We build small farm sprayers and sell them through dealers, who also repair them. Growers with steep or wet plots, where no tractor can go, want a spraying quadcopter drone that travels in a pickup.

1. Volume: 400 a year.
2. It carries 10 litres (10 kg) and sprays at least 2 litres a minute through standard 110 degree flat fan tips. It covers a strip 4 m wide from 2 m above the crop.
3. It runs on the 44.4 V, 16 Ah cased pack that our dealers stock: 174 x 236 x 85 mm over its corner bumpers, 4.2 kg. Changing the pack and cutting all power must need no tools.
4. Hovering with a full tank, it draws at most 4.1 kW. One charge gives 10 minutes of flight.
5. It weighs at most 18 kg with its pack but without liquid, as two people lift it. Full thrust is at least 1.6 times the full weight.
6. In flight it is at most 1.8 m wide. For transport it fits 1.0 x 1.0 m and 0.75 m high, with nothing taken off and no tools.
7. It stands on a 15 degree slope, and survives a level 3 g landing with a full tank.
8. It works in air of 45 °C, in dust and its own spray, and is rinsed daily with a garden hose. What the liquid touches must resist common crop chemicals.
9. The pilot needs a forward view, also at dusk, satellite positioning, and a warning before the last litre is gone.
10. Dealers must be able to replace a propeller blade or a damaged arm with hand tools.
11. We are assemblers with a small machine shop. We can't lay up composites, and our moulders have no tools with unscrewing cores. Fitters shouldn't have to align rotors by eye.

---

**What ten litres ask of each rotor**

I set a budget of 14.2 kg dry. The pieces add up to about 16.5 kg, so I calculate with the heavier figure: 26.5 kg at take-off, or 26.5 x 9.81 / 4 = 65 N a rotor. With 25 inch propellers on smaller motors the craft would be 0.9 kg lighter and hover on 63 N a rotor, for about 1.7 N m near 4,900 rpm. But its motors would draw 4 x 1.7 x 511 / 0.85 = 4.09 kW, and with 0.03 kW for the electronics it would miss the 4.1 kW.

So the propellers measure 30 inches, which still fits the width (955 + 762 = 1,717 mm). For the same thrust, torque grows with diameter and speed falls with its square: 65 N take 1.7 x 65 / 63 x 30 / 25 = 2.1 N m near 3,450 rpm. At 4,500 rpm, the limit set in the speed controllers, a rotor gives 112 N for 3 x 30 / 25 = 3.6 N m.

The motor is built round a bought kit. A 62 x 18 stator, good for 1.8 N m continuously and 3 N m at peak, would be too weak. Torque grows with the length of the stack, so the kit has a 62 x 26 stator, for 1.8 x 26 / 18 = 2.6 N m continuously and 4.3 N m at peak. Hover leaves 24 per cent in hand. If the rating is for air of 25 °C and a winding of 120 °C, air of 45 °C leaves 2.6 x √(75 / 95) = 2.3 N m, still over 2.1; to be tested.

**Arms that thrust holds shut**

The motors stand 675 mm from the centre and the arms fold at 339 mm. Folding sideways is the obvious choice. If all arms turned the same way, each would fit, with 336 mm to its motor and 479 mm between neighbouring folds. But an upright pivot would have to carry the bending from thrust in its lugs, and any play there would tilt the rotor.

So the arms fold down, on a pivot 27 mm below the tube's axis. Thrust then presses the two faces of the joint together: 112 x 0.336 = 38 N m, or about 0.6 kN at the top edge, 61 mm above the pivot. The latch sees none of this. It holds only the arm's own weight on the ground, about 1.4 x 9.81 x 0.336 / 0.053 = 87 N, and three times that in a 3 g landing.

The latch is a tongue with a keyhole, in which the 8 mm collar of a button stands. Pressed 4 mm, the button brings its 4 mm waist level with the 4.6 mm slot, and the arm is free. Ramps let a raised arm click home. Both hinge halves are milled from 6061 and clamp the tubes in slit sockets.

The tubes are bought carbon, 30 x 27 mm. At the outer edge of the root block the moment is 112 x 0.515 = 58 N m, which gives 58,000 / 912 = 64 MPa, low for such a tube. A key pin in each root block, cross bolts in the joint and a peg in each pod set the rotor upright without adjustment. The cross bolts' clearance leaves about 1 degree of roll at each tube.

**Blades that fold and a motor that breathes**

Each blade turns on a 6 mm shoulder bolt and is flung straight by its spin. It weighs about 67 g, centred 169 mm from the shaft, and pulls 0.067 x 0.169 x 472² = 2.5 kN at full speed. Hub and top plate share this: 1,250 / 28.3 = 44 MPa of shear in the bolt. Bending weighs more: with a lever of 5.5 mm it gives 1,250 x 5.5 / 21 = 327 MPa, so the bolt is of grade 12.9. The blades are moulded in PA6-GF30, with an aluminium bush in the eye.

The motor stands on a die-cast pod. The speed controller lies on the pod's floor, with fins beneath. Slots under the motor's crown draw air up through the winding. Two 6900 bearings carry the shaft, and a shim and circlip pass its thrust to the lower one.

**Tank, pack and legs in one stack**

The tank sits on brackets between four splayed legs, and the pack lies on top of it, under the body. On top of the canopy the pack's middle would be nearly 0.6 m above ground; here it is at 0.35 m. The pack slides in from the rear to a lip, and two straps hold it.

The tank is rotationally moulded in HDPE, as 400 a year don't justify a blow mould of this size. Its threaded inserts wander with shrinkage, so the tray has 8 mm holes for M5 screws with wide washers.

The legs are 20 x 17 mm carbon tubes, held in sockets under the lower plate and bolted to the deck. In a 3 g landing each foot takes 26.5 x 9.81 x 3 / 4 = 195 N. At the socket, 148 mm further in, this bends the leg with at most 29 N m, or 29,000 / 375 = 77 MPa, where woven carbon in epoxy bears several hundred. The legs are 497 mm long so that the nozzles pass over the skids as the arms fold.

**Liquid to four tips**

One tip hangs under each rotor, where the downwash carries the spray. Each passes 0.6 l/min at 3 bar, 2.4 in all. I buy a diaphragm pump for 5 l/min and 3.5 bar; the liquid itself takes only 14 W of its 80 W. In the 8 x 6 mm hoses all the flow together runs at 40,000 / 28.3 = 1.4 m/s. Rubber sleeves let the drop rods give in the crop. A flow meter and a float switch watch the supply.

**Wires through a fold**

Two 12 AWG leads and a throttle lead run inside each arm, through windows in the joint. They pass 21.4 mm above the pivot, so folding takes 21.4 x π / 2 = 34 mm. A coil in the inner tube holds 65 mm of slack. Foam bungs shut the tubes.

All power passes one anti-spark plug on the rear left leg, which is also the hard stop. No hand belongs between turning rotors, so the pilot first stops them by radio, through the flight controller. A shorted arm lead could burn behind the pack's 300 A fuse, so each arm has a fuse of its own on the distribution board. A blown one brings the craft down, so it is slow and rated 80 A, where an arm draws 3.6 x 472 / 0.85 / 44.4 = 45 A at full thrust. A short draws far more: with 30 mΩ assumed in pack and leads, 44.4 / 0.03 = 1,480 A. Whether the fuse breaks this cleanly is to be tested. It is soldered in, so after a short the dealer changes the board too. The headlamps, camera and controls run on 12 V and 5 V from a power module.

**What 400 a year asks of the shapes**

- Plates, tray and canopy brackets are laser cut, and folded where needed. Two 2 mm plates of 6061, 36 mm apart, make the frame without any lay-up.
- Root saddles and caps share one extruded section, 3,200 lengths a year.
- Pods are die-cast in A380, 1,600 of each half, so they carry draft.
- Canopy, lower shell and camera housing are moulded in ASA, drawn straight from the tool.
- Filler neck, cap and outlet nut are moulded plain, and their large threads are cut on a lathe.

**Assembly and repair**

The lower frame goes into the shell, then the arms are laid on their key pins and capped, and the deck closes them in. Legs follow, then the tank with pump and tray, the hoses, the avionics and the canopy. Propellers, pack and filler cap come last.

A propeller comes off with four screws. An arm is changed whole, as its power plug lies partly under the deck. The canopy comes off, then the deck with its 26 screws. With leads and hose released, the arm lifts out once its root cap is unscrewed. I accept that for a stiff frame.

**Check against the brief**

1. Volume: the processes suit 400 a year; not costed.
2. Payload and flow: the tank is drawn to fill to 10.2 litres, and the tips pass 2.4 l/min at 3 bar; both to be confirmed with water. The fans reach 0.955 + 2 x 2 x tan 55° = 6.7 m from 2 m up, but thin out at the edges, so the 4 m strip is to be tested.
3. Pack: met, with two straps and one plug, all worked by hand. The tray is 176 mm wide inside for the pack's 174 mm, and 49 mm stay free between pack and shell floor.
4. Power: 4 x 2.1 x 361 / 0.85 = 3.57 kW for the motors and some 30 W for the electronics, 3.6 kW in all. In air of 45 °C the rotors must turn √(318 / 293) = 1.04 times as fast, and the pump takes up to 80 W, which makes 3.8 kW. This rests on an assumed efficiency of 85 per cent, and keeps under 4.1 kW only down to 79 per cent, so it isn't shown until that is measured. The craft takes 81 A, so 16 Ah last 11.8 minutes in constant full-tank hover if the pack is flown flat. With a fifth kept back to spare the cells, it is 9.5 minutes: missed. Spraying empties the tank in 4.2 minutes, and the craft then takes 81 x (16.5 / 26.5)^1.5 = 40 A. Ten such minutes use at most 9.5 of the 12.8 Ah: met by calculation; to be tested. Which flight the buyer means has to be asked. If it is the full-tank hover, the craft must lose about 1 kg, or 2 kg for air of 45 °C.
5. Mass: 16.5 kg by estimate, over my own budget and only 8 per cent under the limit, so the first craft must be weighed. Thrust: 4 x 112 / 260 = 1.72 times the full weight by calculation; to be measured. If the 112 N are for air of 20 °C, 45 °C leaves 1.72 x 293 / 318 = 1.59: just missed. The speed limit must then rise a little, and the blades' pull be worked out anew.
6. Width: met, 1.72 m. Folded, with the blades laid back along the arms, about 0.92 m square and 0.64 m high: met by calculation, if the nozzles pass the skids as drawn. Only friction holds the blades there.
7. Slope: with the centre of mass about 0.4 m up and the feet reaching 0.27 m out, it tips beyond 30 degrees; met by estimate. Landing: the leg tubes hold by calculation; the skid tees, the leg sockets, the arm latches and the grip of the tank brackets are to be tested.
8. Heat, dust and rinsing: to be tested. The fold joint has no seal, and the motor's margin is thinnest at 45 °C. Wetted parts are HDPE, PP, FKM, a foam cap seal, a TPE vent plug, polyurethane hoses and other bought fittings; their resistance is to be tested with the chemicals in use.
9. View and warning: camera, two lamps and two satellite antennas are fitted. The float should warn at 0.7 litres; this and the view at dusk are to be tested.
10. Repair: met with hand tools; an arm is slow, as the deck must come off.
11. Shop limits: met, with no lay-up, no unscrewing cores and keyed rotors. Whether the play in the keying matters in flight is to be tested.

Further weak spots: a stopped motor brings down a quadcopter. It could fall on someone, so the flight controller holds it under a ceiling and inside a fence clear of people. The pilot marks both out for each plot, and the motors don't start without them. The nozzles clear the skid sleeves by only about 3 mm while folding, to be checked on the first craft. Nothing damps the fold, so the arm is lowered by hand. A slip can crush fingers, so the pivot needs friction that holds the arm wherever it is let go. That takes over 1.4 x 9.81 x 0.336 = 4.6 N m. This need is missed: the model doesn't have such a pivot yet, and that holds up its release. Two faces of 5 mm mean radius, with a friction of 0.2, must be pressed together with 4,600 / (2 x 0.2 x 5) = 2,300 N. How to press the fork so hard has to be worked out, and whether the small lugs can give it, wet and worn, is to be tested. Screws into the tank's inserts take only 1 N m.

design.py (build123d, millimetres) builds the pieces and their assembly, and ends with product, the parts list, where each made piece names the folder of its shop programs. Its other words: bodies: what moves as one, the first standing still; joins: how the copies of a body hold; joints: a tree, each at 0 in the pose drawn; stops: copies that meet at the end of a range; springs: their two ends; cables: drawn only; order: each copy with the way it comes from, and how far; show: about six seconds of the product at work; slings: cloth or cord fast to two bodies; carries: the load of its use; yearly: how many are made in a year; spec: the ratings, loads, sizes and flows of such a product; drives: what moves each axis; tools: tool points with their payload; balances: it walks, flies, swims or balances. Part 1 of 4:

FILE: design.py
"""Crop-spraying quadcopter, 10 litres, with arms that fold down."""

from functools import cache
from math import cos, hypot, radians, sin, tan

from build123d import *


# ---- Layout. Arms in the order front left, front right, rear right, rear left
ARM_Z, MOTOR_R, FOLD_R = 490, 675, 339
ARM_NAMES = ("front left", "front right", "rear right", "rear left")
ARM_ANGLES = (225, 315, 45, 135)
PROP_ANGLES = (148, 30, 142, 44)
KNOB_ANGLES = (15, 180, 245, 320)
SPINS = (1, -1, 1, -1)  # 1 is anticlockwise from above
CLEAR = {3: 3.4, 4: 4.5, 5: 5.5}
PITCH = {3: 0.5, 4: 0.7, 5: 0.8, 6: 1.0}
LEAD_IN, TUBE_PLAY = 0.5, 0.1  # at the mouth of a bore, and round a carbon tube in it

# ---- Body shells; heights count from the seam, which lies on the arm axes
WALL, SHELL_DRAFT = 2.5, 4
BODY_X, BODY_Y, CORNER_R, CORNER_FLAT, CORNER_ROUND = 157, 164, 180, 67, 20
CROWN_Z, CROWN_R, CROWN_EDGE = 60, 580, 12
BAND_X, BAND_RAMP, BAND_STEP, BAND_Y, BAND_Z = 62, 12, 9, 152, 50
TUB_Z, TUB_EDGE = 53, 3
INSIDE_R = 1.5  # in the lower shell's chin, and at the roots of chin and posts
GATE_POCKET = (13, 0.7)  # length and depth, in the lower shell's left rim: room for the vestige of the canopy's gate
CHIN_X, CHIN_BACK, CHIN_Z = 66, -112, 76
LIP_H, LIP_T, LIP_PLAY = 2, 1.1, 0.2
CORD_D, CORD_GAP = 1.5, 1  # the seam's seal is squeezed by a third
SIDE_SCREW_Y, SIDE_SCREW_Z = 16, 11  # the canopy's screws
ANGLE_T, ANGLE_W, ANGLE_START, ANGLE_DROP, ANGLE_PLAY, CLINCH_HOLE = 1.5, 44, 126, 16.5, 0.3, 4.2  # the brackets that take them
DRAIN_D = 3
POST_AT, POST_D, PILOT_D = (44, 100), 7.5, 2.8
GROMMET_X, GROMMET_HOLE, GROMMET_D, GROMMET_PANEL, GROMMET_LIP = 92, 30, 37, 2, 2.2
MAIN_LEAD_D, MAIN_LEAD_Y = 7, 5.5
PANEL_AT = ((-102, -52), (102, 52), (-102, -30), (102, -30), (102, 30))  # sockets for both antennas, flow meter, float switch and pump
PANEL_THREAD, PANEL_FLANGE, PANEL_TAIL, PLUG_THREAD, PLUG_L = (10, 0.75), (13, 3), 12, (8, 6.5), 43  # M8 connectors, IEC 61076-2-104
AERIAL_AT, AERIAL_LEAN, AERIAL_L = (84, -108), 26, 76
COLLAR_D, COLLAR_BORE, COLLAR_FLANGE, COLLAR_L = 38, 29.4, 52, 24

# ---- Centre frame
PLATE_T, DECK_T, CLAMP_H = 2, 2, 18
PLATE_CORNERS = ((144, 86), (98, 132), (84, 118))
CLAMP_R, CLAMP_L, CLAMP_W, CLAMP_CHEEK, CLAMP_RAIL, CLAMP_GAP, CLAMP_BOLT = 132.5, 55, 46, 10, 10, 0.6, 19
CLAMP_PITCH = CLAMP_L - CLAMP_CHEEK
DOWEL_D, DOWEL_X, DOWEL_L, KEY_L = 4, 10, 12, 8
DOWEL_SEAT = 3.98  # reamed under size in the saddle, a press fit for ISO 2338 m6 pins
SPACER_Y, SPACER_X = 110, 132
PLATE_WINDOWS = (((GROMMET_X, 0), (40, 84)), ((0, 87), (70, 30)))  # middle and size; each has a twin opposite
DECK_WINDOWS, PLATE_EYE, DRIVER_HOLE = (((74, 0), (84, 84)),), 100, 8
PDB_SIZE, PDB_T, PDB_HOLES, PDB_POST = 104, 2.0, 43, 10
PDB_SOCKET_R, PDB_MAIN, XT60_PINS = 43, ((-14, 30), (-30, 14)), (-2, 3.6)
PDB_PUMP, PDB_MODULE = (26, -22), (22, 26)
ARM_FUSE, ARM_FUSE_X = (12, 6, 5), -13  # its size, and its middle from the arm's socket
CONTROLLER, PAD_T = (46, 72, 18), 3
MODULE, MODULE_Y = (54, 36, 13), 80

# ---- Camera
CAMERA_W, CAMERA_H, CAMERA_L, CAMERA_Z, CAMERA_WALL = 112, 42, 30, -29, 2
CAMERA_LAMP_X, CAMERA_LAMP_D, CAMERA_EYE_D = 37, 17, 15
CAMERA_POST, CAMERA_BOARD, CAMERA_BOARD_Z, HEADLAMP_PADS = (21, 11), (92, 22), 12.4, (-14, 4.5)

# ---- Arms and folding joint; the joint's origin is on the tube axis, in the split
TUBE_D, TUBE_BORE, TUBE_START, TUBE_END = 30, 27, 96, 627
BLOCK_W, BLOCK_TOP, INNER_T, OUTER_T = 38, 34, 13, 9
SOCKET_D, SOCKET_L, EAR_W, EAR_Z, SLIT = 34, 42, 12, -26, 1.5
PIVOT_Z, PIVOT_D, PIVOT_L, PIVOT_WASHER, LUG_R, LUG_T, HEEL = -27, 6, 40, 1.6, 6, 9.6, 6.5
HEEL_DROP, HEEL_TIP = 13, 7  # the stop of the folded arm, between the lugs
BLOCK_FOOT, FOLD_RANGE, LUG_PLAY = PIVOT_Z + HEEL, 90, 0.2
SLIT_SAW, FORK_SAW, FORK_END, GUSSET = 40, 50, -16, (9, 19)
CROSS_BOLT, EAR_BOLTS, EAR_BOLT_Z = 20, (26, 36), -21.5  # from the socket's floor
WINDOW, WINDOW_Z, WINDOW_ROUND = (22, 19), 0.5, 3  # way for the leads
ARM_LEADS, ARM_LEAD_Z = ((5.5, 6.4), (5.5, -6.4), (2.5, 0)), -5.6  # diameter and y of plus, minus and throttle
BUNG_D, BUNG_T, BOLT_SLEEVE = 28, 5, (3.2, 5, 26.8)
BUTTON_X, BUTTON_D, BUTTON_TOP, BUTTON_TRAVEL = -6, 8, 48, 4
TONGUE_Z, TONGUE_T, TONGUE_W, TONGUE_L, WAIST_D = 24, 3.5, 22, 13, 4
TONGUE_SLOT, BUTTON_COLLAR, BUTTON_HEAD_Z, SPRING_SEAT = (27, 5.6), (21.5, 26.3), 33.3, 12
TONGUE_RAMP, BUTTON_CONE = (3.1, 1.8), 0.9  # the latch's lead-in
KEYHOLE = (8.3, 4.6)
SPRING_D, SPRING_WIRE, SPRING_COILS, SPRING_FREE = 6.2, 0.55, 4, 13
CLIP_RADII, CLIP_W, CLIP_NECK, CLIP_EYE_Z, CLIP_SCREW_Z, HOSE_D = (234, 480), 8, 13, -32, -22, 8
MAST_R, MAST_D, MAST_L, MAST_FOOT, MAST_SEAT, PUCK_D = 220, 6, 114, 18, 12, 72
MAST_CLAMP_L, MAST_SLIT = 12, 2.6

# ---- Drive pod; its origin is where the motor axis meets the tube axis
POD_R, POD_TOP, POD_BOTTOM, POD_WALL, POD_DRAFT = 37, 19, 16, 2.5, 3
POD_CHINE, POD_BEVEL = 8, 33
POD_TAIL, POD_NOSE, POD_NOSE_W, POD_GAP, POD_SLOPE = -103, 44, 42, 0.5, (-36, 0.6)
GASKET_T, POD_PEG_X, POD_DRAIN = 1.5, -80, (24, 2)  # the gasket is squeezed by a third
POD_EARS, POD_EAR_Y, POD_EAR_H, POD_POST = (-96, -63), 21, 8, (23.5, 14)
FIN_H, FIN_R, FIN_YS = 5, 30.5, (3, 19, 23.5, 28)  # cooling fins under the speed controller
ROD_BOLT, ROD_BOSS_H, ROD_TAP = 10.6, 5.5, 6.2
LENS_W, LENS_H, LENS_OUT, LENS_IN = 30, 14, 5, 5
LENS_INSIDE_R = 1
LAMP_BOARD, LAMP_PADS, BOARD_T = (30, 14), (1.8, -3.6), 1.6
ESC, ESC_X = (44, 32, 13), -3
PHASE_PLUG, PHASE_PLUG_AT, PHASE_PINS = (22, 13, 8), (5, -3), (-7, 0, 7)  # MR60, on top of the speed controller

# ---- Motor, 62 x 26 stator: 2.6 N m continuous
BASE_D, BASE_TOP, PILOT_SPIGOT, MOTOR_PCD, PHASE_X, PHASE_HOLE, PHASE_WAY = 70, 21.5, 24, 35, -27, 9, 10.5
STATOR_D, STATOR_BORE, STATOR_Z, STATOR_H, SLOTS, POLES, COIL_HEAD = 62, 28, 25.5, 26, 24, 28, 2
SHAFT_D, BEARING_D, BEARING_W, BEARING_Z, BOND = 10, 22, 6, (20, 45), 0.02  # 6900 bearings; BOND is the gap for retaining compound
RING_D, RING_WALL, RING_Z, AIR_GAP, RING_PRESS = 70, 1.8, (23.5, 56.5), 0.4, 0.05
BELL_D, BELL_TOP, BELL_WEB, BELL_SPIGOT, SHAFT_HEAD, SHIM_T = 73, 60.5, 55, (30.3, 4), (14, 2), 0.2
BOSS_D, BOSS_H, BOSS_PLAY = 18, 5, 0.03  # the bell's boss, which centres the propeller
FAN_SLOTS, FAN_SLOT_W, FAN_R, FAN_Z = 16, 6, 23, 58.5

# ---- Propeller, 30 inch: 112 N of thrust for 3.6 N m at 4500 rpm; with a full tank it hovers on 65 N and 2.1 N m at 3450
BLADE_SWING = (-111, 132)  # of an anticlockwise blade, until it meets the hub or its plate
BLADE_R, BLADE_Z, EYE_D, EYE_T, WASHER_T = 28, 78.5, 26, 11, 1
EYE_BUSH, EYE_PRESS, GATE_LAND = 17, 0.08, 0.2
BLADE_BOLT_L, BLADE_THREAD_L, BLADE_HOLE = 20, 6.5, 6.05  # each blade pulls with 2.5 kN; hub and plate are reamed to share it
HUB_D, HUB_FLAT, HUB_FLANGE, HUB_BOLT, BAR_W, CAP_PLATE_T = 42, 24, 3, (6, 15), 22, 2.5
BAR_T = 5  # the bolt's shoulder ends inside the bar, clear of the lock nut, which is set until the blade swings with 0.2 to 0.6 N m
HUB_POCKET = 7.5
BAR_TOP, PLATE_Z = BLADE_Z - EYE_T / 2 - WASHER_T, BLADE_Z + EYE_T / 2 + WASHER_T
# from the bolt, leading edge y and z, chord in plan, pitch angle, thickness, edge land
BLADE_ROWS = (
    (0, 11, 0, 22, 0, 5.6, 5), (12, 12.5, 0, 25, 0, 5.6, 4.8), (20, 13.5, 2.5, 35, 12, 5.6, 2.8), (28, 15, 5.5, 47, 18, 5.3, 1.6),
    (38, 17, 7, 53, 19, 4.6, 1), (54, 18, 6.5, 55, 18, 4.3, 1), (78, 19, 5.5, 55, 15, 4, 1), (140, 20, 4, 60, 11.5, 4, 1),
    (192, 18, 2, 54, 9, 3.7, 1), (244, 16, 0, 46, 7.5, 3.2, 1), (288, 14, -1.5, 38, 6.5, 2.7, 1), (321, 12, -2.5, 32, 6, 2.3, 1),
    (339, 11, -3.1, 28, 5, 2, 1), (348, 7.5, -3.4, 18, 5, 1.7, 1), (353, 4, -3.5, 9, 5, 1.4, 1))

# ---- Drop rod and nozzle
ROD_D, ROD_BORE, ROD_TOP, ROD_END, ROD_FLANGE = 16, 14, -45, -204, (38, 3.5)
SLEEVE_D, SLEEVE_BORE, SLEEVE_L, ROD_PORT_Z, DROP_HOSE_D = 24, 15.3, 42, -81, 6
ROD_PIN_D, ROD_PIN_Z = 3, (-31.5, -57)  # through the sleeve and its spigot, and through the sleeve and the rod
VALVE_Z, NOZZLE_END, NOZZLE_BOLT, NOZZLE_EAR = -24, -60, (-13.2, 9.5), 4
UNION_AT, UNION_SLOPE, UNION_L = (-47, 0, -58), 32, 38

# ---- Landing gear; a leg's origin is on the skid axis
SKID_X, SKID_Z, SKID_D, SKID_L, LEG_Y = 281, 18, 18, 496, 65
LEG_D, LEG_SPLAY, LEG_START, LEG_L, GEAR_WALL = 20, 19, 10, 497, 1.5  # so long that the nozzles pass over the skids as the arms fold
FOAM_D, FOAM_L, FOAM_END = 36, 118, 270
TEE_L, TEE_H, TEE_WALL, TEE_GAP, TEE_SEAT = 54, 52, 3, 0.3, 12.5
TEE_BOLTS = ((-19, 0), (19, 0), (0, 36))
LEG_SOCKET_D, LEG_SOCKET_L, LEG_LUG, LEG_SLOT, SOCKET_TAP = 26, 22, 17, (22.6, 20.8), 8.5
LEG_PLUG_L, LEG_PLUG_BORE, LEG_PLUG_TAP = 16, (12, 10), 13
LEG_TOP, LEG_END = ((ARM_Z + z - SKID_Z) / cos(radians(LEG_SPLAY)) for z in (-CLAMP_H - PLATE_T, CLAMP_H))  # under the lower plate and under the deck
BRACKET_Z, BRACKET_D, BRACKET_L, BRACKET_W, BRACKET_FOOT, BRACKET_SCREW = 250, 27, 24, 18, 7, 17

# ---- Tank, in the product's own coordinates; it fills to 10.2 litres and keeps 1.4 of air
TANK_WALL, TANK_ROUND, TANK_TOP, BELT_Z = 3, 8, 316, (238, 252, 280)
TANK_PLAN = ((107, -243), (177, -115), (177, 140), (132, 195))
TANK_ROOF = ((116, -150), (153, -120), (153, 128), (120, 172))
TANK_FLOOR = ((68, -215, 188), (86, 165, 208))
SPOUT_X, SPOUT_Y, BAY_X, BAY_Z = 67, -271, 98, 298
FILLER_AT, FILLER_TILT, FILLER_HOLE = (0, -199, 282), 12, 100
NECK_D, NECK_H, NECK_PITCH, CAP_D, CAP_H, CAP_RIBS, SEAL_T = 116, 25, 4, 124, 26, 40, 3
NECK_PILOT, NECK_LEAD, CAP_RUN_OUT, CAP_THREAD_Z, SPIGOT_LEAD, NUT_RUN_OUT = 8, 4, 5, 10.5, 4, 3.2
STRAINER_R, STRAINER_DEEP, STRAINER_RIM = 46.4, 36, (4.2, 5.8)
VENT_AT, VENT_RING, VENT_D, TETHER_T, TETHER_WEB = (-7, 20), (35, -3), 8, 1.6, 1
LEDGE_X, LEDGE_Z, LEDGE_BOLT_X, INSERT_L = 138, 244, 155, 8
INSERT_FLANGE = (12, 1)  # flush with the tank; tray, pump and brackets bear on it
OUTLET_Y, OUTLET_Z, OUTLET_D, OUTLET_PITCH, NUT_D, NUT_H = -196, 155, 38, 2, 46, 13
SPIGOT_L, OUTLET_HOLE, OUTLET_BORE = 14, 24, 18
PUMP_Y, PUMP_Z, PUMP_BOLT, PUMP_AXIS = 85, 212, (26, 36), -33
TRAY_HOLE, PUMP_HOLE = 8, 7  # wide for M5, as the inserts stray with the tank's shrinkage
CAPTIVE_WASHER, WASHER_SCREW_L = (12, 0.8), 12  # of the screws in these wide holes
FLOAT_AT = (-34, -140)
METER_AT = (-144, -195, 186)
TEE_D, TEE_REACH, TEE_DROP, TEE_UP = 14, 22, 14, 179  # hose tees
BATTERY, BATTERY_Y, BUMPER, BUMPER_OUT = (174, 236, 85), 6, (33, 26, 16), 3
TRAY_T, TRAY_ENDS, TRAY_SIDE, TRAY_BOLT, STRAP_W = 2, (-112, 124), 16, (40, 90), 25  # stiff enough for the tumbler
TRAY_LIP_W, TRAY_EAR_Y, TRAY_EAR, REAR_STRAP_W, REAR_STRAP_Z = 60, 82, (20, 50), 20, 33
BATTERY_PAD, BATTERY_PAD_X, PAD_RAMP = (26, 3), 71, 30  # runners under the bumpers

SUB = Mode.SUBTRACT


# ================================================================ features
def quad(x, y):
    """Four places, mirrored about both axes."""
    return [(x, y), (-x, y), (-x, -y), (x, -y)]


def polar(r, angle):
    return r * cos(radians(angle)), r * sin(radians(angle))


def facing(origin, way):
    """A place whose z axis points that way."""
    return Location(Plane(origin, z_dir=way))


def on(frames, *spots):
    """Each spot in each frame."""
    return [frame * spot for frame in frames for spot in spots]


def rod(d, start, end, mode=Mode.ADD, d2=None):
    """A pin, boss or hole between two points; with d2 it tapers."""
    run = Vector(end) - Vector(start)
    plane = Plane(start, z_dir=run)
    add(Solid.make_cone(d / 2, d2 / 2, run.length, plane) if d2 else Solid.make_cylinder(d / 2, run.length, plane), mode=mode)


def spun(outline, mode=Mode.ADD, at=Plane.XY):
    """A half section of (radius, height) points, revolved about the plane's z axis."""
    section = Face(Wire.make_polygon([(r, 0, z) for r, z in outline]))
    add(at * Solid.revolve(section, 360, Axis.Z), mode=mode)


def slab(xs, ys, zs, mode=Mode.ADD):
    """A block between two values on each axis."""
    add(Solid.make_box(*(abs(b - a) for a, b in (xs, ys, zs)), Plane((min(xs), min(ys), min(zs)))), mode=mode)


def lead_in(d, at, way):
    """The chamfer at the mouth of a bore that runs that way."""
    rod(d + 2 * LEAD_IN, at, Vector(at) + Vector(way) * LEAD_IN, SUB, d)


def minor(d, pitch):
    """The bore of an inside thread."""
    return round(d - 1.0825 * pitch, 2)


def flange(t, rise):
    """Change of a diameter over a rise, at t degrees of draft a side."""
    return 2 * rise * tan(radians(t))


# ================================================================ places
BODY = Pos(0, 0, ARM_Z)
ARMS = [BODY * Rot(0, 0, a) for a in ARM_ANGLES]
FOLDS = [arm * Pos(FOLD_R, 0, 0) for arm in ARMS]
PODS = [arm * Pos(MOTOR_R, 0, 0) for arm in ARMS]
PROPS = [pod * Rot(0, 0, p - a) for pod, p, a in zip(PODS, PROP_ANGLES, ARM_ANGLES)]
BLADES = [Rot(0, 0, a) * Pos(BLADE_R, 0, BLADE_Z) for a in (0, 180)]
NOZZLES = [pod * Pos(0, 0, ROD_END) * Rot(0, 0, k - a) for pod, k, a in zip(PODS, KNOB_ANGLES, ARM_ANGLES)]
FANS = [pod * Pos(0, 0, ROD_END) * Rot(0, 0, -a) for pod, a in zip(PODS, ARM_ANGLES)]  # each tip's slot lies across the track
MASTS = [arm * Pos(MAST_R, 0, 0) for arm in ARMS[::2]]
LEGS = [Rot(0, 0, a) * Pos(SKID_X, y, SKID_Z) * Rot(0, -LEG_SPLAY, 0) for a in (0, 180) for y in (-LEG_Y, LEG_Y)]
BRACKET = Pos(0, 0, (BRACKET_Z - SKID_Z) / cos(radians(LEG_SPLAY)))
LEVEL = Rot(0, LEG_SPLAY, 0)  # from a leg's axes back to level ones
CAMERA = BODY * Pos(0, -BAND_Y - CAMERA_Z * tan(radians(SHELL_DRAFT)), CAMERA_Z) * Rot(90 + SHELL_DRAFT, 0, 0)
FILLER = Pos(FILLER_AT) * Rot(FILLER_TILT, 0, 0)
PDB = BODY * Pos(0, 0, PDB_POST - CLAMP_H) * Rot(0, 0, 45)
PUMP = Pos(0, PUMP_Y, PUMP_Z)
TRAY = Pos(0, BATTERY_Y, BAY_Z)
UNION = Pos(UNION_AT) * Rot(0, 90 + UNION_SLOPE, 0)
LENS = Pos(POD_NOSE, 0, 0) * Rot(0, 90, 0) * Rot(0, 0, 90)
CLAMPS = [arm * Pos(CLAMP_R, 0, 0) for arm in ARMS]
CHEEK_BOLTS, KEY_AT = quad(CLAMP_PITCH / 2, CLAMP_BOLT), (-CLAMP_PITCH / 2, 0)
RAIL_BOLTS, DOWELS = ([(x, y) for y in (-CLAMP_BOLT, CLAMP_BOLT)] for x in (0, DOWEL_X))
CLAMP_BOLTS, KEY_PINS = ([tuple((clamp * Pos(*p)).position)[:2] for clamp in CLAMPS for p in spots] for spots in (CHEEK_BOLTS, [KEY_AT]))
END_SPACERS, SIDE_SPACERS = [(0, SPACER_Y), (0, -SPACER_Y)], quad(SPACER_X, SIDE_SCREW_Y)
SPACER_AT = END_SPACERS + SIDE_SPACERS
SIDES = [Rot(0, 0, a) for a in (0, 180)]
SIDE_SCREWS = [Pos(BODY_X - SIDE_SCREW_Z * tan(radians(SHELL_DRAFT)), y, SIDE_SCREW_Z) * Rot(0, 90 - SHELL_DRAFT, 0) for y in (-SIDE_SCREW_Y, SIDE_SCREW_Y)]
PANELS = [BODY * Pos(x, y, -TUB_Z) * Rot(180, 0, 0) for x, y in PANEL_AT]
SOCKET_BOLTS = ((0, -LEG_LUG), (0, LEG_LUG), (-LEG_LUG / cos(radians(LEG_SPLAY)), 0))
LEG_BOLTS = [tuple((leg * Pos(0, 0, LEG_TOP) * LEVEL * Pos(*p)).position)[:2] for leg in LEGS for p in SOCKET_BOLTS]
PDB_BOLTS = [tuple((PDB * Pos(*p)).position)[:2] for p in quad(PDB_HOLES, PDB_HOLES)]
MOTOR_BOLTS = [polar(MOTOR_PCD / 2, a) for a in (45, 135, 225, 315)]
POD_EAR_BOLTS = [(x, y) for x in POD_EARS for y in (-POD_EAR_Y, POD_EAR_Y)]
POD_POSTS = [(POD_POST[0], y) for y in (-POD_POST[1], POD_POST[1])]
TANK_INSERTS = ([(x, y, LEDGE_Z, -1) for x, y in quad(LEDGE_BOLT_X, LEG_Y)] + [(x, PUMP_Y + y, PUMP_Z, -1) for x, y in quad(*PUMP_BOLT)]
                + [(x, BATTERY_Y + y, BAY_Z, 1) for x, y in quad(*TRAY_BOLT)])  # x, y, z and the way that the mouth looks


def leg_places(z):
    """Where the legs' axes pass a height above the seam."""
    return quad(SKID_X - (ARM_Z + z - SKID_Z) * tan(radians(LEG_SPLAY)), LEG_Y)


# ================================================================ body shells
def body_plan(inset):
    """The outline at the seam: bowed sides and a flat for each arm."""
    far, near = ((CORNER_R + s * CORNER_FLAT / 2) * cos(radians(45)) for s in (1, -1))
    with BuildSketch() as plan:
        with BuildLine():
            for s in (1, -1):
                ThreePointArc((s * far, -near), (s * BODY_X, 0), (s * far, near))
                ThreePointArc((-near, s * far), (0, s * BODY_Y), (near, s * far))
                for t in (1, -1):
                    Line((s * far, t * near), (s * near, t * far))
        make_face()
        fillet(plan.vertices(), CORNER_ROUND)
        if inset:
            offset(amount=-inset)
    return plan.sketch


def band_section(x, grow, side):
    """Section along the recessed band, grown by so much; side 1 is the canopy and -1 the lower shell."""
    foot, lean = BAND_Y + grow, tan(radians(SHELL_DRAFT))
    with BuildSketch(Plane.YZ.offset(x)) as section:
        Polygon((-foot - 5 * lean, -5 * side), (foot + 5 * lean, -5 * side), (foot - 90 * lean, 90 * side), (90 * lean - foot, 90 * side), align=None)
        if side > 0:
            with Locations((0, BAND_Z - CROWN_R)):
                Circle(CROWN_R + grow, mode=Mode.INTERSECT)
            fillet(section.vertices().group_by(Axis.Y)[-1], CROWN_EDGE + grow)
    return section.sketch.face()


def band(inset, side):
    """All that the recessed band and its two ramps leave standing."""
    x = BAND_X - inset / 3
    rows = ((-200, BAND_STEP), (-x - BAND_RAMP, BAND_STEP), (-x, 0), (x, 0), (x + BAND_RAMP, BAND_STEP), (200, BAND_STEP))
    return Solid.make_loft([band_section(at, grow - inset, side).outer_wire() for at, grow in rows], ruled=True)


@cache
def canopy_hull(inset=0):
    with BuildPart() as hull:
        extrude(body_plan(inset), CROWN_Z + 2, taper=SHELL_DRAFT)
        with Locations((0, 0, CROWN_Z - CROWN_R)):
            Sphere(CROWN_R - inset, rotation=(0, 90, 0), mode=Mode.INTERSECT)
        fillet(hull.faces().sort_by(Axis.Z)[-1].edges(), CROWN_EDGE - inset)
        add(band(inset, 1), mode=Mode.INTERSECT)
    return hull.part


@cache
def tub_hull(inset=0):
    floor = inset - TUB_Z
    with BuildPart() as chin:
        with BuildSketch():
            with Locations((0, (CHIN_BACK - BAND_Y) / 2)):
                RectangleRounded(2 * (CHIN_X - inset), CHIN_BACK + BAND_Y - 2 * inset, 13 - inset)
        extrude(amount=inset - CHIN_Z, taper=SHELL_DRAFT)
        fillet(chin.edges().group_by(Axis.Z)[0], max(TUB_EDGE - inset, INSIDE_R))
        slab((-CHIN_X, CHIN_X), (-BODY_Y, CHIN_BACK), (floor, floor + 2 * WALL))  # the floor that it blends into
        fillet(chin.faces().filter_by(Plane.XY).sort_by(Axis.Z)[1].inner_wires()[0].edges(), INSIDE_R + inset)
        add(band(inset, -1), mode=Mode.INTERSECT)
    with BuildPart() as hull:
        extrude(body_plan(inset), TUB_Z - inset, dir=(0, 0, -1), taper=SHELL_DRAFT)
        add(band(inset, -1), mode=Mode.INTERSECT)
        fillet(hull.edges().group_by(Axis.Z)[0].filter_by(lambda e: e.center().Y > 0 or abs(e.center().X) > BAND_X + BAND_RAMP), TUB_EDGE - inset)  # all round but over the chin
        add(chin.part)
    return hull.part


def seam_land(inset, height):
    """The seam's outline, set in and raised straight."""
    return Solid.extrude(canopy_hull(inset).faces().filter_by(Plane.XY).sort_by(Axis.Z)[0], (0, 0, height))


def collar_holes(mode=SUB):
    for angle in ARM_ANGLES:
        rod(COLLAR_D, (*polar(CORNER_R - 9, angle), 0), (*polar(CORNER_R + 5, angle), 0), mode)


def make_canopy(drilled=True):
    with BuildPart() as canopy:
        add(canopy_hull())
        add(canopy_hull(WALL), mode=SUB)
        add(seam_land(WALL - LIP_T - LIP_PLAY, LIP_H + CORD_GAP), mode=SUB)
        collar_holes()
        if drilled:
            for at in on(SIDES, *SIDE_SCREWS):
                rod(CLEAR[3], (at * Pos(0, 0, 1)).position, (at * Pos(0, 0, -WALL - 1)).position, SUB)
    return canopy.part


def seam_cord(toward):
    """Round cord on the lower shell's lip, from one collar to the next; drawn square."""
    with BuildPart() as cords:
        add(Pos(0, 0, LIP_H) * (seam_land(WALL - LIP_T, CORD_D) - seam_land(WALL, CORD_D)))
        collar_holes()
    with BuildPart() as cord:
        add(cords.solids().sort_by(toward)[-1])
    return cord.part


def make_side_cord():
    return seam_cord(Axis.X)


def make_end_cord():
    return seam_cord(Axis.Y)


ANGLE_TOP = CLAMP_H + DECK_T + ANGLE_T
ANGLE_X = BODY_X - WALL - ANGLE_PLAY - ANGLE_TOP * tan(radians(SHELL_DRAFT))  # of its outer corner
ANGLE_INSIDE = -(WALL + ANGLE_PLAY) * cos(radians(SHELL_DRAFT)) - ANGLE_T  # along a canopy screw


def make_canopy_bracket():
    """It lies on the deck, and its flange hangs along the canopy's side."""
    wall = Plane((ANGLE_X, 0, ANGLE_TOP), x_dir=(1, 0, 0)).rotated((0, 90 - SHELL_DRAFT, 0))
    foot, toe = (wall.from_local_coords((ANGLE_DROP, 0, z)) for z in (0, -ANGLE_T))
    inner = (ANGLE_X - ANGLE_T * tan(radians(45 - SHELL_DRAFT / 2)), ANGLE_TOP - ANGLE_T)
    with BuildPart() as bracket:
        with BuildSketch(Plane.XZ) as section:
            Polygon((ANGLE_START, ANGLE_TOP), (ANGLE_START, inner[1]), inner, (toe.X, toe.Z), (foot.X, foot.Z), (ANGLE_X, ANGLE_TOP), align=None)
            for corner, radius in ((inner, ANGLE_T), ((ANGLE_X, ANGLE_TOP), 2 * ANGLE_T)):
                fillet(section.vertices().sort_by_distance(corner)[0], radius)
        extrude(amount=ANGLE_W / 2, both=True)
        for y, at in zip((-SIDE_SCREW_Y, SIDE_SCREW_Y), SIDE_SCREWS):
            rod(CLEAR[3], (SPACER_X, y, inner[1]), (SPACER_X, y, ANGLE_TOP), SUB)
            rod(CLINCH_HOLE, at.position, (at * Pos(0, 0, ANGLE_INSIDE - 1)).position, SUB)
    return bracket.part


CAMERA_BOLTS = [(CAMERA_POST[0] * s, CAMERA_POST[1] * s) for s in (1, -1)]


def make_lower_shell(drilled=True):
    floor, under = WALL - TUB_Z, -CLAMP_H - PLATE_T
    foot = POST_D + flange(1, under - floor)
    with BuildPart() as shell:
        add(tub_hull())
        add(tub_hull(WALL), mode=SUB)
        add(seam_land(WALL - LIP_T, LIP_H) - seam_land(WALL, LIP_H))
        with BuildPart(mode=SUB):  # the pocket stays outside the lip and its cord
            slab((-BODY_X - 1, WALL - BODY_X), (-GATE_POCKET[0] / 2, GATE_POCKET[0] / 2), (-GATE_POCKET[1], 0))
            add(Pos(0, 0, -LIP_H) * seam_land(WALL - LIP_T, LIP_H), mode=SUB)
        collar_holes()
        for x, y in quad(*POST_AT):
            rod(POST_D, (x, y, under), (x, y, floor), d2=foot)
            rod(PILOT_D + 0.1, (x, y, under), (x, y, under - 14), SUB, PILOT_D - 0.15)
            rod(4.6, (x, y, -TUB_Z), (x, y, under - 16.5), SUB, 4)
        fillet(shell.edges().filter_by(GeomType.CIRCLE).filter_by(lambda e: abs(2 * e.radius - foot) < 0.01), INSIDE_R)
        with BuildSketch(Plane.XY.offset(-TUB_Z)):
            with Locations(*leg_places(WALL / 2 - TUB_Z)):  # they also drain the floor
                SlotOverall(*LEG_SLOT)
            with Locations((-GROMMET_X, 0)):
                Circle(GROMMET_HOLE / 2)
            with Locations(AERIAL_AT, (-AERIAL_AT[0], AERIAL_AT[1])):
                Circle(3.2)
            with Locations(*PANEL_AT):
                Circle(PANEL_THREAD[0] / 2 + 0.15)
        extrude(amount=WALL + 0.6, mode=SUB)
        rod(GROMMET_D + 4, (-GROMMET_X, 0, GROMMET_PANEL - TUB_Z), (-GROMMET_X, 0, floor), SUB)
        if drilled:
            for at, d in shell_holes():
                rod(d, (at * Pos(0, 0, 1)).position, (at * Pos(0, 0, -4)).position, SUB)
    return shell.part


def shell_holes():
    """In the lower shell's front wall, two for the camera's screws and one for its leads; in its chin, a drain."""
    wall = BODY.inverse() * CAMERA
    return [(wall * Pos(*p), 3.2) for p in CAMERA_BOLTS] + [(wall * Pos(0, -8), 10), (facing((0, (CHIN_BACK - BAND_Y) / 2, -CHIN_Z), (0, 0, -1)), DRAIN_D)]


def make_root_collar():
    """About z, from the body's corner flat outward; the shells close in its groove."""
    bore, neck, rim = COLLAR_BORE / 2, COLLAR_D / 2, COLLAR_FLANGE / 2
    with BuildPart() as collar:
        spun([(bore, -7), (neck + 2.5, -7), (neck + 2.5, -4.3), (neck, -4.3), (neck, 0), (rim, 0), (rim, 2), (rim - 2, 3.5), (neck + 2, 4.5),
              (neck - 0.5, 8), (neck - 2, COLLAR_L), (bore, COLLAR_L)])
    return collar.part


def make_grommet():
    """Closed but for the two battery leads."""
    with BuildPart() as grommet:
        for z in (-GROMMET_LIP, GROMMET_PANEL):
            rod(GROMMET_D, (0, 0, z), (0, 0, z + GROMMET_LIP))
        fillet(grommet.edges().filter_by(GeomType.CIRCLE), 0.4 * GROMMET_LIP)
        rod(GROMMET_HOLE, (0, 0, 0), (0, 0, GROMMET_PANEL))
        for y in (-MAIN_LEAD_Y, MAIN_LEAD_Y):
            rod(MAIN_LEAD_D, (0, y, -GROMMET_LIP), (0, y, GROMMET_PANEL + GROMMET_LIP), SUB)
    return grommet.part


PLUG_Z = PANEL_FLANGE[1] - PLUG_THREAD[1]


def make_panel_socket():
    """Sealed and keyed; its flange bears on z = 0, outside the shell."""
    r, (across, high), mouth = PANEL_THREAD[0] / 2, PANEL_FLANGE, PLUG_THREAD[0] / 2
    with BuildPart() as socket:
        spun([(0, -PANEL_TAIL), (r, -PANEL_TAIL), (r, 0), (across / 2, 0), (across / 2, high - 0.4), (across / 2 - 0.4, high), (mouth, high), (mouth, PLUG_Z - 1.5), (0, PLUG_Z - 1.5)])
    return socket.part


def make_panel_plug():
    """Its screw ring and cable gland are drawn in one with it."""
    r, deep = PLUG_THREAD[0] / 2, PLUG_THREAD[1]
    with BuildPart() as plug:
        spun([(0, 0), (r - 0.5, 0), (r, 0.5), (r, deep), (5, deep), (5, 11), (6.2, 11), (6.2, PLUG_L - 10), (5.4, PLUG_L - 10), (5.4, PLUG_L), (0, PLUG_L)])
    return plug.part


# ================================================================ centre frame
def plate_outline():
    with BuildSketch() as outline:
        quarter = [*PLATE_CORNERS, *[(-x, y) for x, y in PLATE_CORNERS[::-1]]]
        Polygon(*quarter, *[(-x, -y) for x, y in quarter], align=None)
        fillet(outline.vertices(), 6)
    return outline.sketch


LOWER_PLATE_HOLES = {CLEAR[4]: CLAMP_BOLTS + LEG_BOLTS, CLEAR[3]: SPACER_AT + PDB_BOLTS, 3.9: quad(*POST_AT), DOWEL_D + 0.2: KEY_PINS, PLATE_EYE: [(0, 0)]}
DECK_HOLES = {CLEAR[4]: CLAMP_BOLTS, CLEAR[3]: SPACER_AT, CLEAR[5]: leg_places(CLAMP_H), DRIVER_HOLE: quad(*POST_AT)}


def frame_plate(thickness, holes, windows, slots=()):
    with BuildPart() as plate:
        with BuildSketch():
            add(plate_outline())
            for (x, y), size in windows:
                with Locations((x, y), (-x, -y)):
                    RectangleRounded(*size, 12, mode=SUB)
            for d, places in holes.items():
                with Locations(*places):
                    Circle(d / 2, mode=SUB)
            for at in slots:
                with Locations(at):
                    SlotOverall(*LEG_SLOT, mode=SUB)
        extrude(amount=thickness)
    return plate.part


def make_lower_plate():
    return frame_plate(PLATE_T, LOWER_PLATE_HOLES, PLATE_WINDOWS, leg_places(-CLAMP_H - PLATE_T / 2))


def make_deck():
    return frame_plate(DECK_T, DECK_HOLES, DECK_WINDOWS)


def root_clamp_section():
    with BuildSketch() as section:
        with Locations((0, (CLAMP_H + CLAMP_GAP / 2) / 2)):
            Rectangle(CLAMP_W, CLAMP_H - CLAMP_GAP / 2)
        Circle(TUBE_D / 2, mode=SUB)
    return section.sketch


CLAMP_WINDOW = (CLAMP_L - 2 * CLAMP_CHEEK, TUBE_D + 0.6)


def root_clamp(bolt, dowel):
    """Half a root block above the tube's axis, which is x: two cheeks that grip the tube, joined by two rails."""
    with BuildPart() as clamp:
        extrude(Plane.YZ * root_clamp_section(), CLAMP_L / 2, both=True)
        slab((-CLAMP_WINDOW[0] / 2, CLAMP_WINDOW[0] / 2), (-CLAMP_W, CLAMP_W), (CLAMP_RAIL, CLAMP_H), SUB)
        with BuildSketch():
            RectangleRounded(*CLAMP_WINDOW, 5.5)
            with Locations(*CHEEK_BOLTS, *RAIL_BOLTS):
                Circle(bolt / 2)
            with Locations(*DOWELS):
                Circle(dowel / 2)
        extrude(amount=CLAMP_H, mode=SUB)
    return clamp.part


def make_root_saddle():
    """Its key pin finds the lower plate, and sets the roll and the reach of the arm."""
    with BuildPart() as saddle:
        add(root_clamp(4, DOWEL_SEAT))
        rod(DOWEL_SEAT, (*KEY_AT, 0), (*KEY_AT, CLAMP_H), SUB)
    return saddle.part


def make_root_cap():
    return root_clamp(CLEAR[4], DOWEL_D + 0.05)


def make_spacer(length):
    with BuildPart() as spacer:
        with BuildSketch():
            RegularPolygon(2.75, 6, major_radius=False)
            Circle(1.5, mode=SUB)
        extrude(amount=length)
    return spacer.part


PDB_SOCKETS = [Rot(0, 0, a - 45) * Pos(PDB_SOCKET_R, 0, PDB_T) for a in ARM_ANGLES]


def make_distribution_board(plated_holes=True):
    with BuildPart() as board:
        with BuildSketch():
            RectangleRounded(PDB_SIZE, PDB_SIZE, 8)
            with Locations(*quad(PDB_HOLES, PDB_HOLES)):
                Circle(1.6, mode=SUB)
            if plated_holes:
                with Locations(*PDB_MAIN):
                    Circle(2.2, mode=SUB)
                with PolarLocations(PDB_SOCKET_R + XT60_PINS[0], 4), GridLocations(0, 2 * XT60_PINS[1], 1, 2):
                    Circle(1.35, mode=SUB)
        extrude(amount=PDB_T)
    return board.part


def make_arm_socket():
    """XT60, lying on the board, its mouth toward +x."""
    with BuildPart() as socket:
        slab((-4, 14), (-7.8, 7.8), (0, 8.2))
        chamfer(socket.edges().filter_by(Axis.X).group_by(Axis.Y)[-1], 2.4)
        for y in (-XT60_PINS[1], XT60_PINS[1]):
            rod(3.5, (6, y, 4.1), (14, y, 4.1), SUB)
            rod(2.4, (XT60_PINS[0], y, 0), (XT60_PINS[0], y, -PDB_T - 1))
    return socket.part


def make_arm_plug():
    with BuildPart() as plug:
        slab((14, 28), (-7.8, 7.8), (0, 8.2))
        chamfer(plug.edges().filter_by(Axis.X).group_by(Axis.Y)[-1], 2.4)
        for y in (-XT60_PINS[1], XT60_PINS[1]):
            rod(3.5, (7, y, 4.1), (14, y, 4.1))
    return plug.part


def make_arm_fuse():
    """Soldered flat on the board, behind an arm's socket."""
    length, width, high = ARM_FUSE
    with BuildPart() as fuse:
        slab((-length / 2, length / 2), (-width / 2, width / 2), (0, high))
        slab((3 - length / 2, length / 2 - 3), (-width, width), (high - 0.4, high + 1), SUB)  # between its caps
    return fuse.part


def make_case(size, ports=0):
    """A cased electronic unit standing on z = 0, with a row of sockets in each side."""
    with BuildPart() as case:
        with BuildSketch():
            RectangleRounded(size[0], size[1], 4)
        extrude(amount=size[2])
        chamfer(case.edges().group_by(Axis.Z)[-1], 1)
        if ports:
            with Locations((0, 0, size[2] / 2)), GridLocations(size[0], 11, 2, ports):
                Box(2, 9, 5, mode=SUB)
    return case.part


def make_speed_controller():
    """With the socket for the motor's plug on top."""
    (w, l, h), (x, y) = PHASE_PLUG, PHASE_PLUG_AT
    with BuildPart() as controller:
        add(make_case(ESC))
        slab((x - w / 2, x + w / 2), (y - l + 1, y), (ESC[2], ESC[2] + h))
        for dx in PHASE_PINS:
            rod(3.5, (x + dx, y, ESC[2] + h / 2), (x + dx, y - 8, ESC[2] + h / 2), SUB)
    return controller.part


def make_phase_plug():
    """Its pins point to -y."""
    w, l, h = PHASE_PLUG
    with BuildPart() as plug:
        slab((-w / 2, w / 2), (0, l), (0.2, h))
        chamfer(plug.edges().filter_by(Axis.Y).group_by(Axis.Z)[-1], 2)
        for x in PHASE_PINS:
            rod(3.5, (x, 0, h / 2), (x, -7, h / 2))
    return plug.part


def make_damping_pad():
    with BuildPart() as pad:
        with BuildSketch():
            RectangleRounded(CONTROLLER[0] - 2, CONTROLLER[1] - 2, 4)
        extrude(amount=PAD_T)
    return pad.part


def make_aerial():
    """A dipole on an M6 bulkhead stud, leaning toward +x."""
    lean = Plane((0, 0, -8), z_dir=(sin(radians(AERIAL_LEAN)), 0, -cos(radians(AERIAL_LEAN))))
    with BuildPart() as aerial:
        spun([(0, 8), (3, 8), (3, 0), (5, 0), (5, -8), (0, -8)])
        with Locations((0, 0, -8)):
            Sphere(4.6)
        spun([(0, 0), (2.2, 0), (2.2, 30), (5, 36), (5, AERIAL_L - 14), (3, AERIAL_L - 8), (5, AERIAL_L - 6), (5, AERIAL_L - 2), (3, AERIAL_L), (0, AERIAL_L)], at=lean)
    return aerial.part


# ================================================================ camera; z looks forward and y up
@cache
def camera_hull(inset=0):
    with BuildPart() as hull:
        with BuildSketch():
            RectangleRounded(CAMERA_W - 2 * inset, CAMERA_H - 2 * inset, CAMERA_H / 2 - 2 - inset)
        extrude(amount=CAMERA_L - inset, taper=2)
        fillet(hull.edges().group_by(Axis.Z)[-1], 3 - inset)
    return hull.part


CAMERA_BOARD_BOLTS = [(x, 0) for x in (-CAMERA_POST[0], CAMERA_POST[0])]


def make_camera_housing():
    front = CAMERA_L - CAMERA_WALL
    with BuildPart() as housing:
        add(camera_hull())
        with BuildSketch():
            with Locations((0, CAMERA_H / 2)):
                RectangleRounded(52, 3.6, 1.2)
        extrude(amount=CAMERA_L - 9, taper=1.5)
        add(camera_hull(CAMERA_WALL), mode=SUB)
        for x, y in CAMERA_BOLTS:
            rod(5.8, (x, y, 0), (x, y, front), d2=6.4)
            rod(2.5, (x, y, 0), (x, y, 22), SUB, 2.1)
        for x, y in CAMERA_BOARD_BOLTS:
            rod(4.6, (x, y, CAMERA_BOARD_Z + BOARD_T), (x, y, front), d2=5.2)
            rod(1.85, (x, y, CAMERA_BOARD_Z + BOARD_T), (x, y, front - 1), SUB, 1.6)
        for x, d in ((-CAMERA_LAMP_X, CAMERA_LAMP_D), (0, CAMERA_EYE_D), (CAMERA_LAMP_X, CAMERA_LAMP_D)):
            rod(d, (x, 0, front), (x, 0, CAMERA_L), SUB)
    return housing.part


def make_headlamp_board():
    with BuildPart() as board:
        with BuildSketch():
            RectangleRounded(*CAMERA_BOARD, 6)
            with Locations(*CAMERA_BOLTS):
                Circle(5, mode=SUB)
            with Locations(*CAMERA_BOARD_BOLTS):
                Circle(1.25, mode=SUB)
            Circle(3, mode=SUB)
        extrude(amount=BOARD_T)
    return board.part


def make_headlamp_lens():
    """A collimator that stands on the board round its LED."""
    foot, front, r = CAMERA_BOARD_Z + BOARD_T, CAMERA_L - CAMERA_WALL, CAMERA_LAMP_D / 2
    with BuildPart() as lens:
        spun([(4, foot), (5, foot), (r + 1, front - 1.5), (r + 1, front), (r - 0.1, front), (r - 0.1, CAMERA_L), (r - 3, CAMERA_L + 0.8), (0, CAMERA_L + 1),
              (0, foot + 4), (4, foot + 4)])
    return lens.part


def make_camera_module():
    front, r = CAMERA_L - CAMERA_WALL, CAMERA_EYE_D / 2
    with BuildPart() as module:
        slab((-9.5, 9.5), (-9.5, 9.5), (CAMERA_BOARD_Z + BOARD_T, front))
        spun([(0, front), (r - 0.1, front), (r - 0.1, CAMERA_L + 1.5), (r - 2, CAMERA_L + 1.5), (r - 3, CAMERA_L), (0, CAMERA_L + 1)])
    return module.part


# ================================================================ arms
def carbon_tube(d, bore, length, holes=(), keys=()):
    """Along z from 0, its ends chamfered. Holes go through both walls and keys through one; each is (height, diameter, way)."""
    r, edge = d / 2, 0.4
    with BuildPart() as tube:
        spun([(bore / 2, 0), (r - edge, 0), (r, edge), (r, length - edge), (r - edge, length), (bore / 2, length)])
        for back, drilled in ((d, holes), (0, keys)):
            for z, size, way in drilled:
                rod(size, Vector(0, 0, z) - Vector(way) * back, Vector(0, 0, z) + Vector(way) * d, SUB)
    return tube.part


INNER_TUBE_L, OUTER_TUBE_L = FOLD_R - INNER_T - TUBE_START, TUBE_END - FOLD_R - OUTER_T
SOCKET_BORE = TUBE_D + TUBE_PLAY


def make_inner_tube():
    return carbon_tube(TUBE_D, TUBE_BORE, INNER_TUBE_L, [(INNER_TUBE_L - CROSS_BOLT, 3.2, (0, 1, 0))], [(CLAMP_R + KEY_AT[0] - TUBE_START, DOWEL_D + 0.1, (1, 0, 0))])


def make_outer_tube():
    return carbon_tube(TUBE_D, TUBE_BORE, OUTER_TUBE_L, [(CROSS_BOLT, 3.2, (0, 1, 0))], [(MOTOR_R + POD_PEG_X - FOLD_R - OUTER_T, DOWEL_D + 0.1, (-1, 0, 0))])


def make_tube_bung():
    """It shuts a tube against spray, and keeps the leads apart."""
    with BuildPart() as bung:
        with BuildSketch():
            Circle(BUNG_D / 2)
            for d, y in ARM_LEADS:
                with Locations((-ARM_LEAD_Z, y)):
                    Circle(d / 2, mode=SUB)
        extrude(amount=BUNG_T)
    return bung.part


LUG_W, BUSH_D, LUG_TANGENT = BLOCK_W - 2 * (LUG_T + LUG_PLAY), 8, -55
BUTTON_BORES = ((BUTTON_D, BUTTON_COLLAR[0] - BUTTON_TRAVEL), (SPRING_D + 0.6, SPRING_SEAT), (WAIST_D + 0.2, WINDOW_Z))
SLIT_START, SLIT_Z = 27, 2.5 - TUBE_D / 2 - SLIT_SAW / 2  # where the saw's centre stops

def hinge_half(way, thick, lugs):
    """Block, lugs between pairs of y, and a slit tube socket that points along way * x."""
    floor, end, foot = way * thick, way * (thick + SOCKET_L), PIVOT_Z - LUG_R
    tx, tz = polar(LUG_R, LUG_TANGENT)
    with BuildPart() as half:
        with BuildSketch(Plane.YZ) as block:
            with Locations((0, (BLOCK_TOP + BLOCK_FOOT) / 2)):
                Rectangle(BLOCK_W, BLOCK_TOP - BLOCK_FOOT)
            fillet(block.vertices().group_by(Axis.Y)[-1], 3)
            with Locations((0, WINDOW_Z)):
                RectangleRounded(*WINDOW, 5.5, mode=SUB)
        extrude(amount=floor)
        fillet(half.faces().sort_by(Axis.X)[0 if way > 0 else -1].inner_wires()[0].edges(), WINDOW_ROUND)
        with BuildSketch(Plane.YZ.offset(floor)) as ring:
            Circle(SOCKET_D / 2)
            with Locations((0, foot / 2)):
                Rectangle(EAR_W, -foot)
            fillet(ring.vertices().group_by(Axis.Y)[1], 5.2)
            Circle(SOCKET_BORE / 2, mode=SUB)
        extrude(amount=end - floor)
        lead_in(SOCKET_BORE, (end, 0, 0), (-way, 0, 0))
        for ys in lugs:
            slab((0, floor), ys, (foot, BLOCK_FOOT))
        with BuildSketch(Plane.XZ) as under:
            Polygon((0, PIVOT_Z + tz), (way * tx, PIVOT_Z + tz), (floor + way * GUSSET[0], BLOCK_FOOT + 1.5), (floor + way * GUSSET[1], EAR_Z), (end, EAR_Z), (end, foot), (0, foot), align=None)
            fillet(under.vertices().sort_by(Axis.Y)[-1], 5.2)
        extrude(amount=BLOCK_W / 2, both=True, mode=SUB)
        for y0, y1 in lugs:
            rod(2 * LUG_R, (0, y0, PIVOT_Z), (0, y1, PIVOT_Z))
        with BuildSketch(Plane.XZ):
            with Locations((floor + way * (SLIT_START + SOCKET_L / 2), SLIT_Z)):
                SlotCenterToCenter(SOCKET_L, SLIT_SAW)
        extrude(amount=SLIT / 2, both=True, mode=SUB)
        x = floor + way * CROSS_BOLT
        rod(CLEAR[3], (x, -SOCKET_D, 0), (x, SOCKET_D, 0), SUB)
        for along in EAR_BOLTS:
            x = floor + way * along
            rod(CLEAR[3], (x, -EAR_W, EAR_BOLT_Z), (x, 0, EAR_BOLT_Z), SUB)
            rod(3, (x, 0, EAR_BOLT_Z), (x, EAR_W, EAR_BOLT_Z), SUB)
    return half.part


def make_inner_hinge():
    with BuildPart() as hinge:
        add(hinge_half(-1, INNER_T, [(s * (BLOCK_W / 2 - LUG_T), s * BLOCK_W / 2) for s in (1, -1)]))
        with BuildSketch(Plane.XZ):
            with Locations((0, BLOCK_FOOT - FORK_SAW / 2)):
                SlotCenterToCenter(-2 * FORK_END, FORK_SAW)
        extrude(amount=BLOCK_W / 2 - LUG_T, both=True, mode=SUB)
        rod(PIVOT_D, (0, -BLOCK_W, PIVOT_Z), (0, BLOCK_W, PIVOT_Z), SUB)
        with BuildSketch(Plane.YZ):
            with Locations((0, TONGUE_Z - 0.3 + TONGUE_SLOT[1] / 2)):
                RectangleRounded(*TONGUE_SLOT, 2.1)
        extrude(amount=-INNER_T, mode=SUB)
        for d, bottom in BUTTON_BORES:
            rod(d, (BUTTON_X, 0, BLOCK_TOP), (BUTTON_X, 0, bottom), SUB)
    return hinge.part


def make_outer_hinge():
    with BuildPart() as hinge:
        add(hinge_half(1, OUTER_T, [(-LUG_W / 2, LUG_W / 2)]))
        with BuildSketch(Plane.XZ):  # the heel, which meets the inner block's foot when the arm hangs
            with Locations((0, PIVOT_Z)):
                Polygon((0, 0), (-HEEL, 0), (-HEEL, -HEEL_DROP), (HEEL_TIP - HEEL, -HEEL_DROP), (OUTER_T, 0.5), align=None)
        extrude(amount=LUG_W / 2, both=True)
        rod(BUSH_D, (0, -BLOCK_W, PIVOT_Z), (0, BLOCK_W, PIVOT_Z), SUB)
        with BuildSketch(Plane.XY.offset(TONGUE_Z)):
            with Locations((-TONGUE_L / 2, 0)):
                Rectangle(TONGUE_L, TONGUE_W)
            with Locations((BUTTON_X, 0)):
                Circle(KEYHOLE[0] / 2, mode=SUB)
                Rectangle(TONGUE_L, KEYHOLE[1], align=(Align.MAX, Align.CENTER), mode=SUB)
        extrude(amount=TONGUE_T)
        with BuildSketch(Plane.XZ):  # the ramp under the prongs
            with Locations((-TONGUE_L, TONGUE_Z)):
                Polygon((0, 0), (TONGUE_RAMP[0], 0), (0, TONGUE_RAMP[1]), align=None)
        extrude(amount=TONGUE_W / 2, both=True, mode=SUB)
    return hinge.part


BUSH_OUTLINE = [(PIVOT_D / 2 + 0.02, 0), (BUSH_D / 2 - 0.2, 0), (BUSH_D / 2 + 0.015, 0.6), (BUSH_D / 2 + 0.015, LUG_W), (PIVOT_D / 2 + 0.02, LUG_W)]


def make_pivot_bush():
    with BuildPart() as bush:
        spun(BUSH_OUTLINE)
    return bush.part


E_CLIP_Z = WINDOW_Z + WINDOW[1] / 2 - 0.6
BUTTON_OUTLINE = [
    (0, E_CLIP_Z - 1.6), (WAIST_D / 2 - 0.3, E_CLIP_Z - 1.6), (WAIST_D / 2, E_CLIP_Z - 1.3), (WAIST_D / 2, E_CLIP_Z), (1.6, E_CLIP_Z), (1.6, E_CLIP_Z + 0.65),
    (WAIST_D / 2, E_CLIP_Z + 0.65), (WAIST_D / 2, BUTTON_COLLAR[0]), (BUTTON_D / 2 - 0.03, BUTTON_COLLAR[0]), (BUTTON_D / 2 - 0.03, BUTTON_COLLAR[1]),
    (WAIST_D / 2, BUTTON_COLLAR[1] + BUTTON_CONE), (WAIST_D / 2, BUTTON_HEAD_Z), (BUTTON_D / 2 - 0.03, BUTTON_HEAD_Z), (BUTTON_D / 2 - 0.03, BUTTON_TOP - 0.8),
    (BUTTON_D / 2 - 0.83, BUTTON_TOP), (0, BUTTON_TOP)]


def make_latch_button():
    """Its collar stands in the tongue's keyhole. Held down, its waist lets the tongue out; a raised arm pushes the cone down and clicks home."""
    with BuildPart() as button:
        spun(BUTTON_OUTLINE)
    return button.part


def make_latch_spring():
    return make_ring(SPRING_D - 2 * SPRING_WIRE, SPRING_D, BUTTON_COLLAR[0] - SPRING_SEAT)


def make_hose_clip(drilled=True):
    """Along z; the eye for the hose hangs toward -y."""
    with BuildPart() as clip:
        with BuildSketch() as outline:
            Circle(TUBE_D / 2 + 2.2)
            with Locations((0, CLIP_EYE_Z)):
                Circle(CLIP_NECK / 2 + 0.5)
            with Locations((0, CLIP_EYE_Z / 2)):
                Rectangle(CLIP_NECK, -CLIP_EYE_Z)
            fillet(outline.vertices().filter_by(lambda v: abs(abs(v.X) - CLIP_NECK / 2) < 0.01), 1.5)
            Circle(TUBE_D / 2, mode=SUB)
            with Locations((0, CLIP_EYE_Z)):
                Circle(HOSE_D / 2 + 0.2, mode=SUB)
            with Locations((0, CLIP_EYE_Z / 2)):
                Rectangle(1.6, -CLIP_EYE_Z, mode=SUB)
        for way in (1, -1):
            extrude(outline.sketch, way * CLIP_W / 2, taper=0.6)
        if drilled:
            rod(2.4, (0, CLIP_SCREW_Z, 0), (CLIP_NECK, CLIP_SCREW_Z, 0), SUB)
            rod(1.7, (0, CLIP_SCREW_Z, 0), (-CLIP_NECK, CLIP_SCREW_Z, 0), SUB)
    return clip.part


def make_mast_clamp():
    with BuildPart() as clamp:
        with BuildSketch(Plane.YZ) as outline:
            Circle(SOCKET_D / 2 + 0.5)
            with Locations((0, (EAR_Z + MAST_FOOT + MAST_SEAT) / 2)):
                Rectangle(EAR_W, MAST_FOOT + MAST_SEAT - EAR_Z)
            fillet(outline.vertices().filter_by(lambda v: 10 < abs(v.Y) < 20), 3.2)
            Circle(SOCKET_BORE / 2, mode=SUB)
            with Locations((0, EAR_Z / 2)):
                Rectangle(MAST_SLIT, -EAR_Z, mode=SUB)
        extrude(amount=MAST_CLAMP_L / 2, both=True)
        lead_in(SOCKET_BORE, (MAST_CLAMP_L / 2, 0, 0), (-1, 0, 0))
        rod(MAST_D + 0.1, (0, 0, MAST_FOOT), (0, 0, MAST_FOOT + MAST_SEAT), SUB)
        rod(CLEAR[3], (0, -EAR_W, EAR_BOLT_Z), (0, 0, EAR_BOLT_Z), SUB)
        rod(3, (0, 0, EAR_BOLT_Z), (0, EAR_W, EAR_BOLT_Z), SUB)
    return clamp.part


def make_mast():
    return carbon_tube(MAST_D, MAST_D - 2, MAST_L)


def make_puck():
    """Satellite antenna and compass; the mast ends at z = 0."""
    r = PUCK_D / 2
    with BuildPart() as puck:
        with BuildSketch(Plane.XZ):
            with BuildLine():
                Polyline((r - 12, 12), (r - 12.5, 11), (r - 13.5, 11), (r - 14, 12.3), (0, 13), (0, 0), (MAST_D / 2 + 0.05, 0), (MAST_D / 2 + 0.05, -8), (6, -8), (7, -4), (r - 7, -3))
                Spline((r - 7, -3), (r, 3), (r - 4, 9), (r - 12, 12))
            make_face()
        revolve(axis=Axis.Z)
    return puck.part


# ================================================================ drive pod
def pod_plan(inset=0):
    """Motor drum, lamp nose and the taper toward the tube."""
    with BuildSketch() as plan:
        Circle(POD_R)
        Polygon((POD_NOSE, -POD_NOSE_W / 2), (POD_NOSE, POD_NOSE_W / 2), polar(POD_R, 62), polar(POD_R, 118), (-56, 19.5), (-56, -19.5), polar(POD_R, -118), polar(POD_R, -62), align=None)
        fillet(plan.vertices().filter_by(lambda v: abs(v.Y) > 1), 8)
        if inset:
            offset(amount=-inset)
    return plan.sketch


@cache
def pod_hull(height, inset=0):
    """Half a pod above its parting."""
    with BuildPart() as hull:
        with BuildSketch():
            add(pod_plan(inset))
        if height == POD_TOP:
            extrude(amount=height - inset, taper=POD_DRAFT)
            split(bisect_by=Plane((POD_NOSE - 1, 0, 11), z_dir=(1, 0, 0.9)).offset(-inset), keep=Keep.BOTTOM)
        else:
            chine = POD_CHINE - inset / 3
            extrude(amount=chine, taper=POD_DRAFT)
            extrude(hull.faces().sort_by(Axis.Z)[-1], height - inset - chine, taper=POD_BEVEL)
        split(bisect_by=Plane((POD_SLOPE[0], 0, height), z_dir=(-POD_SLOPE[1], 0, 1)).offset(-inset), keep=Keep.BOTTOM)
    return hull.part


def lens_window():
    with BuildSketch(Plane.YZ.offset(POD_NOSE - 5)) as window:
        Polygon((-LENS_W / 2 - 0.4, 0), (LENS_W / 2 + 0.4, 0), (LENS_W / 2, LENS_H / 2), (-LENS_W / 2, LENS_H / 2), align=None)
    return window.sketch
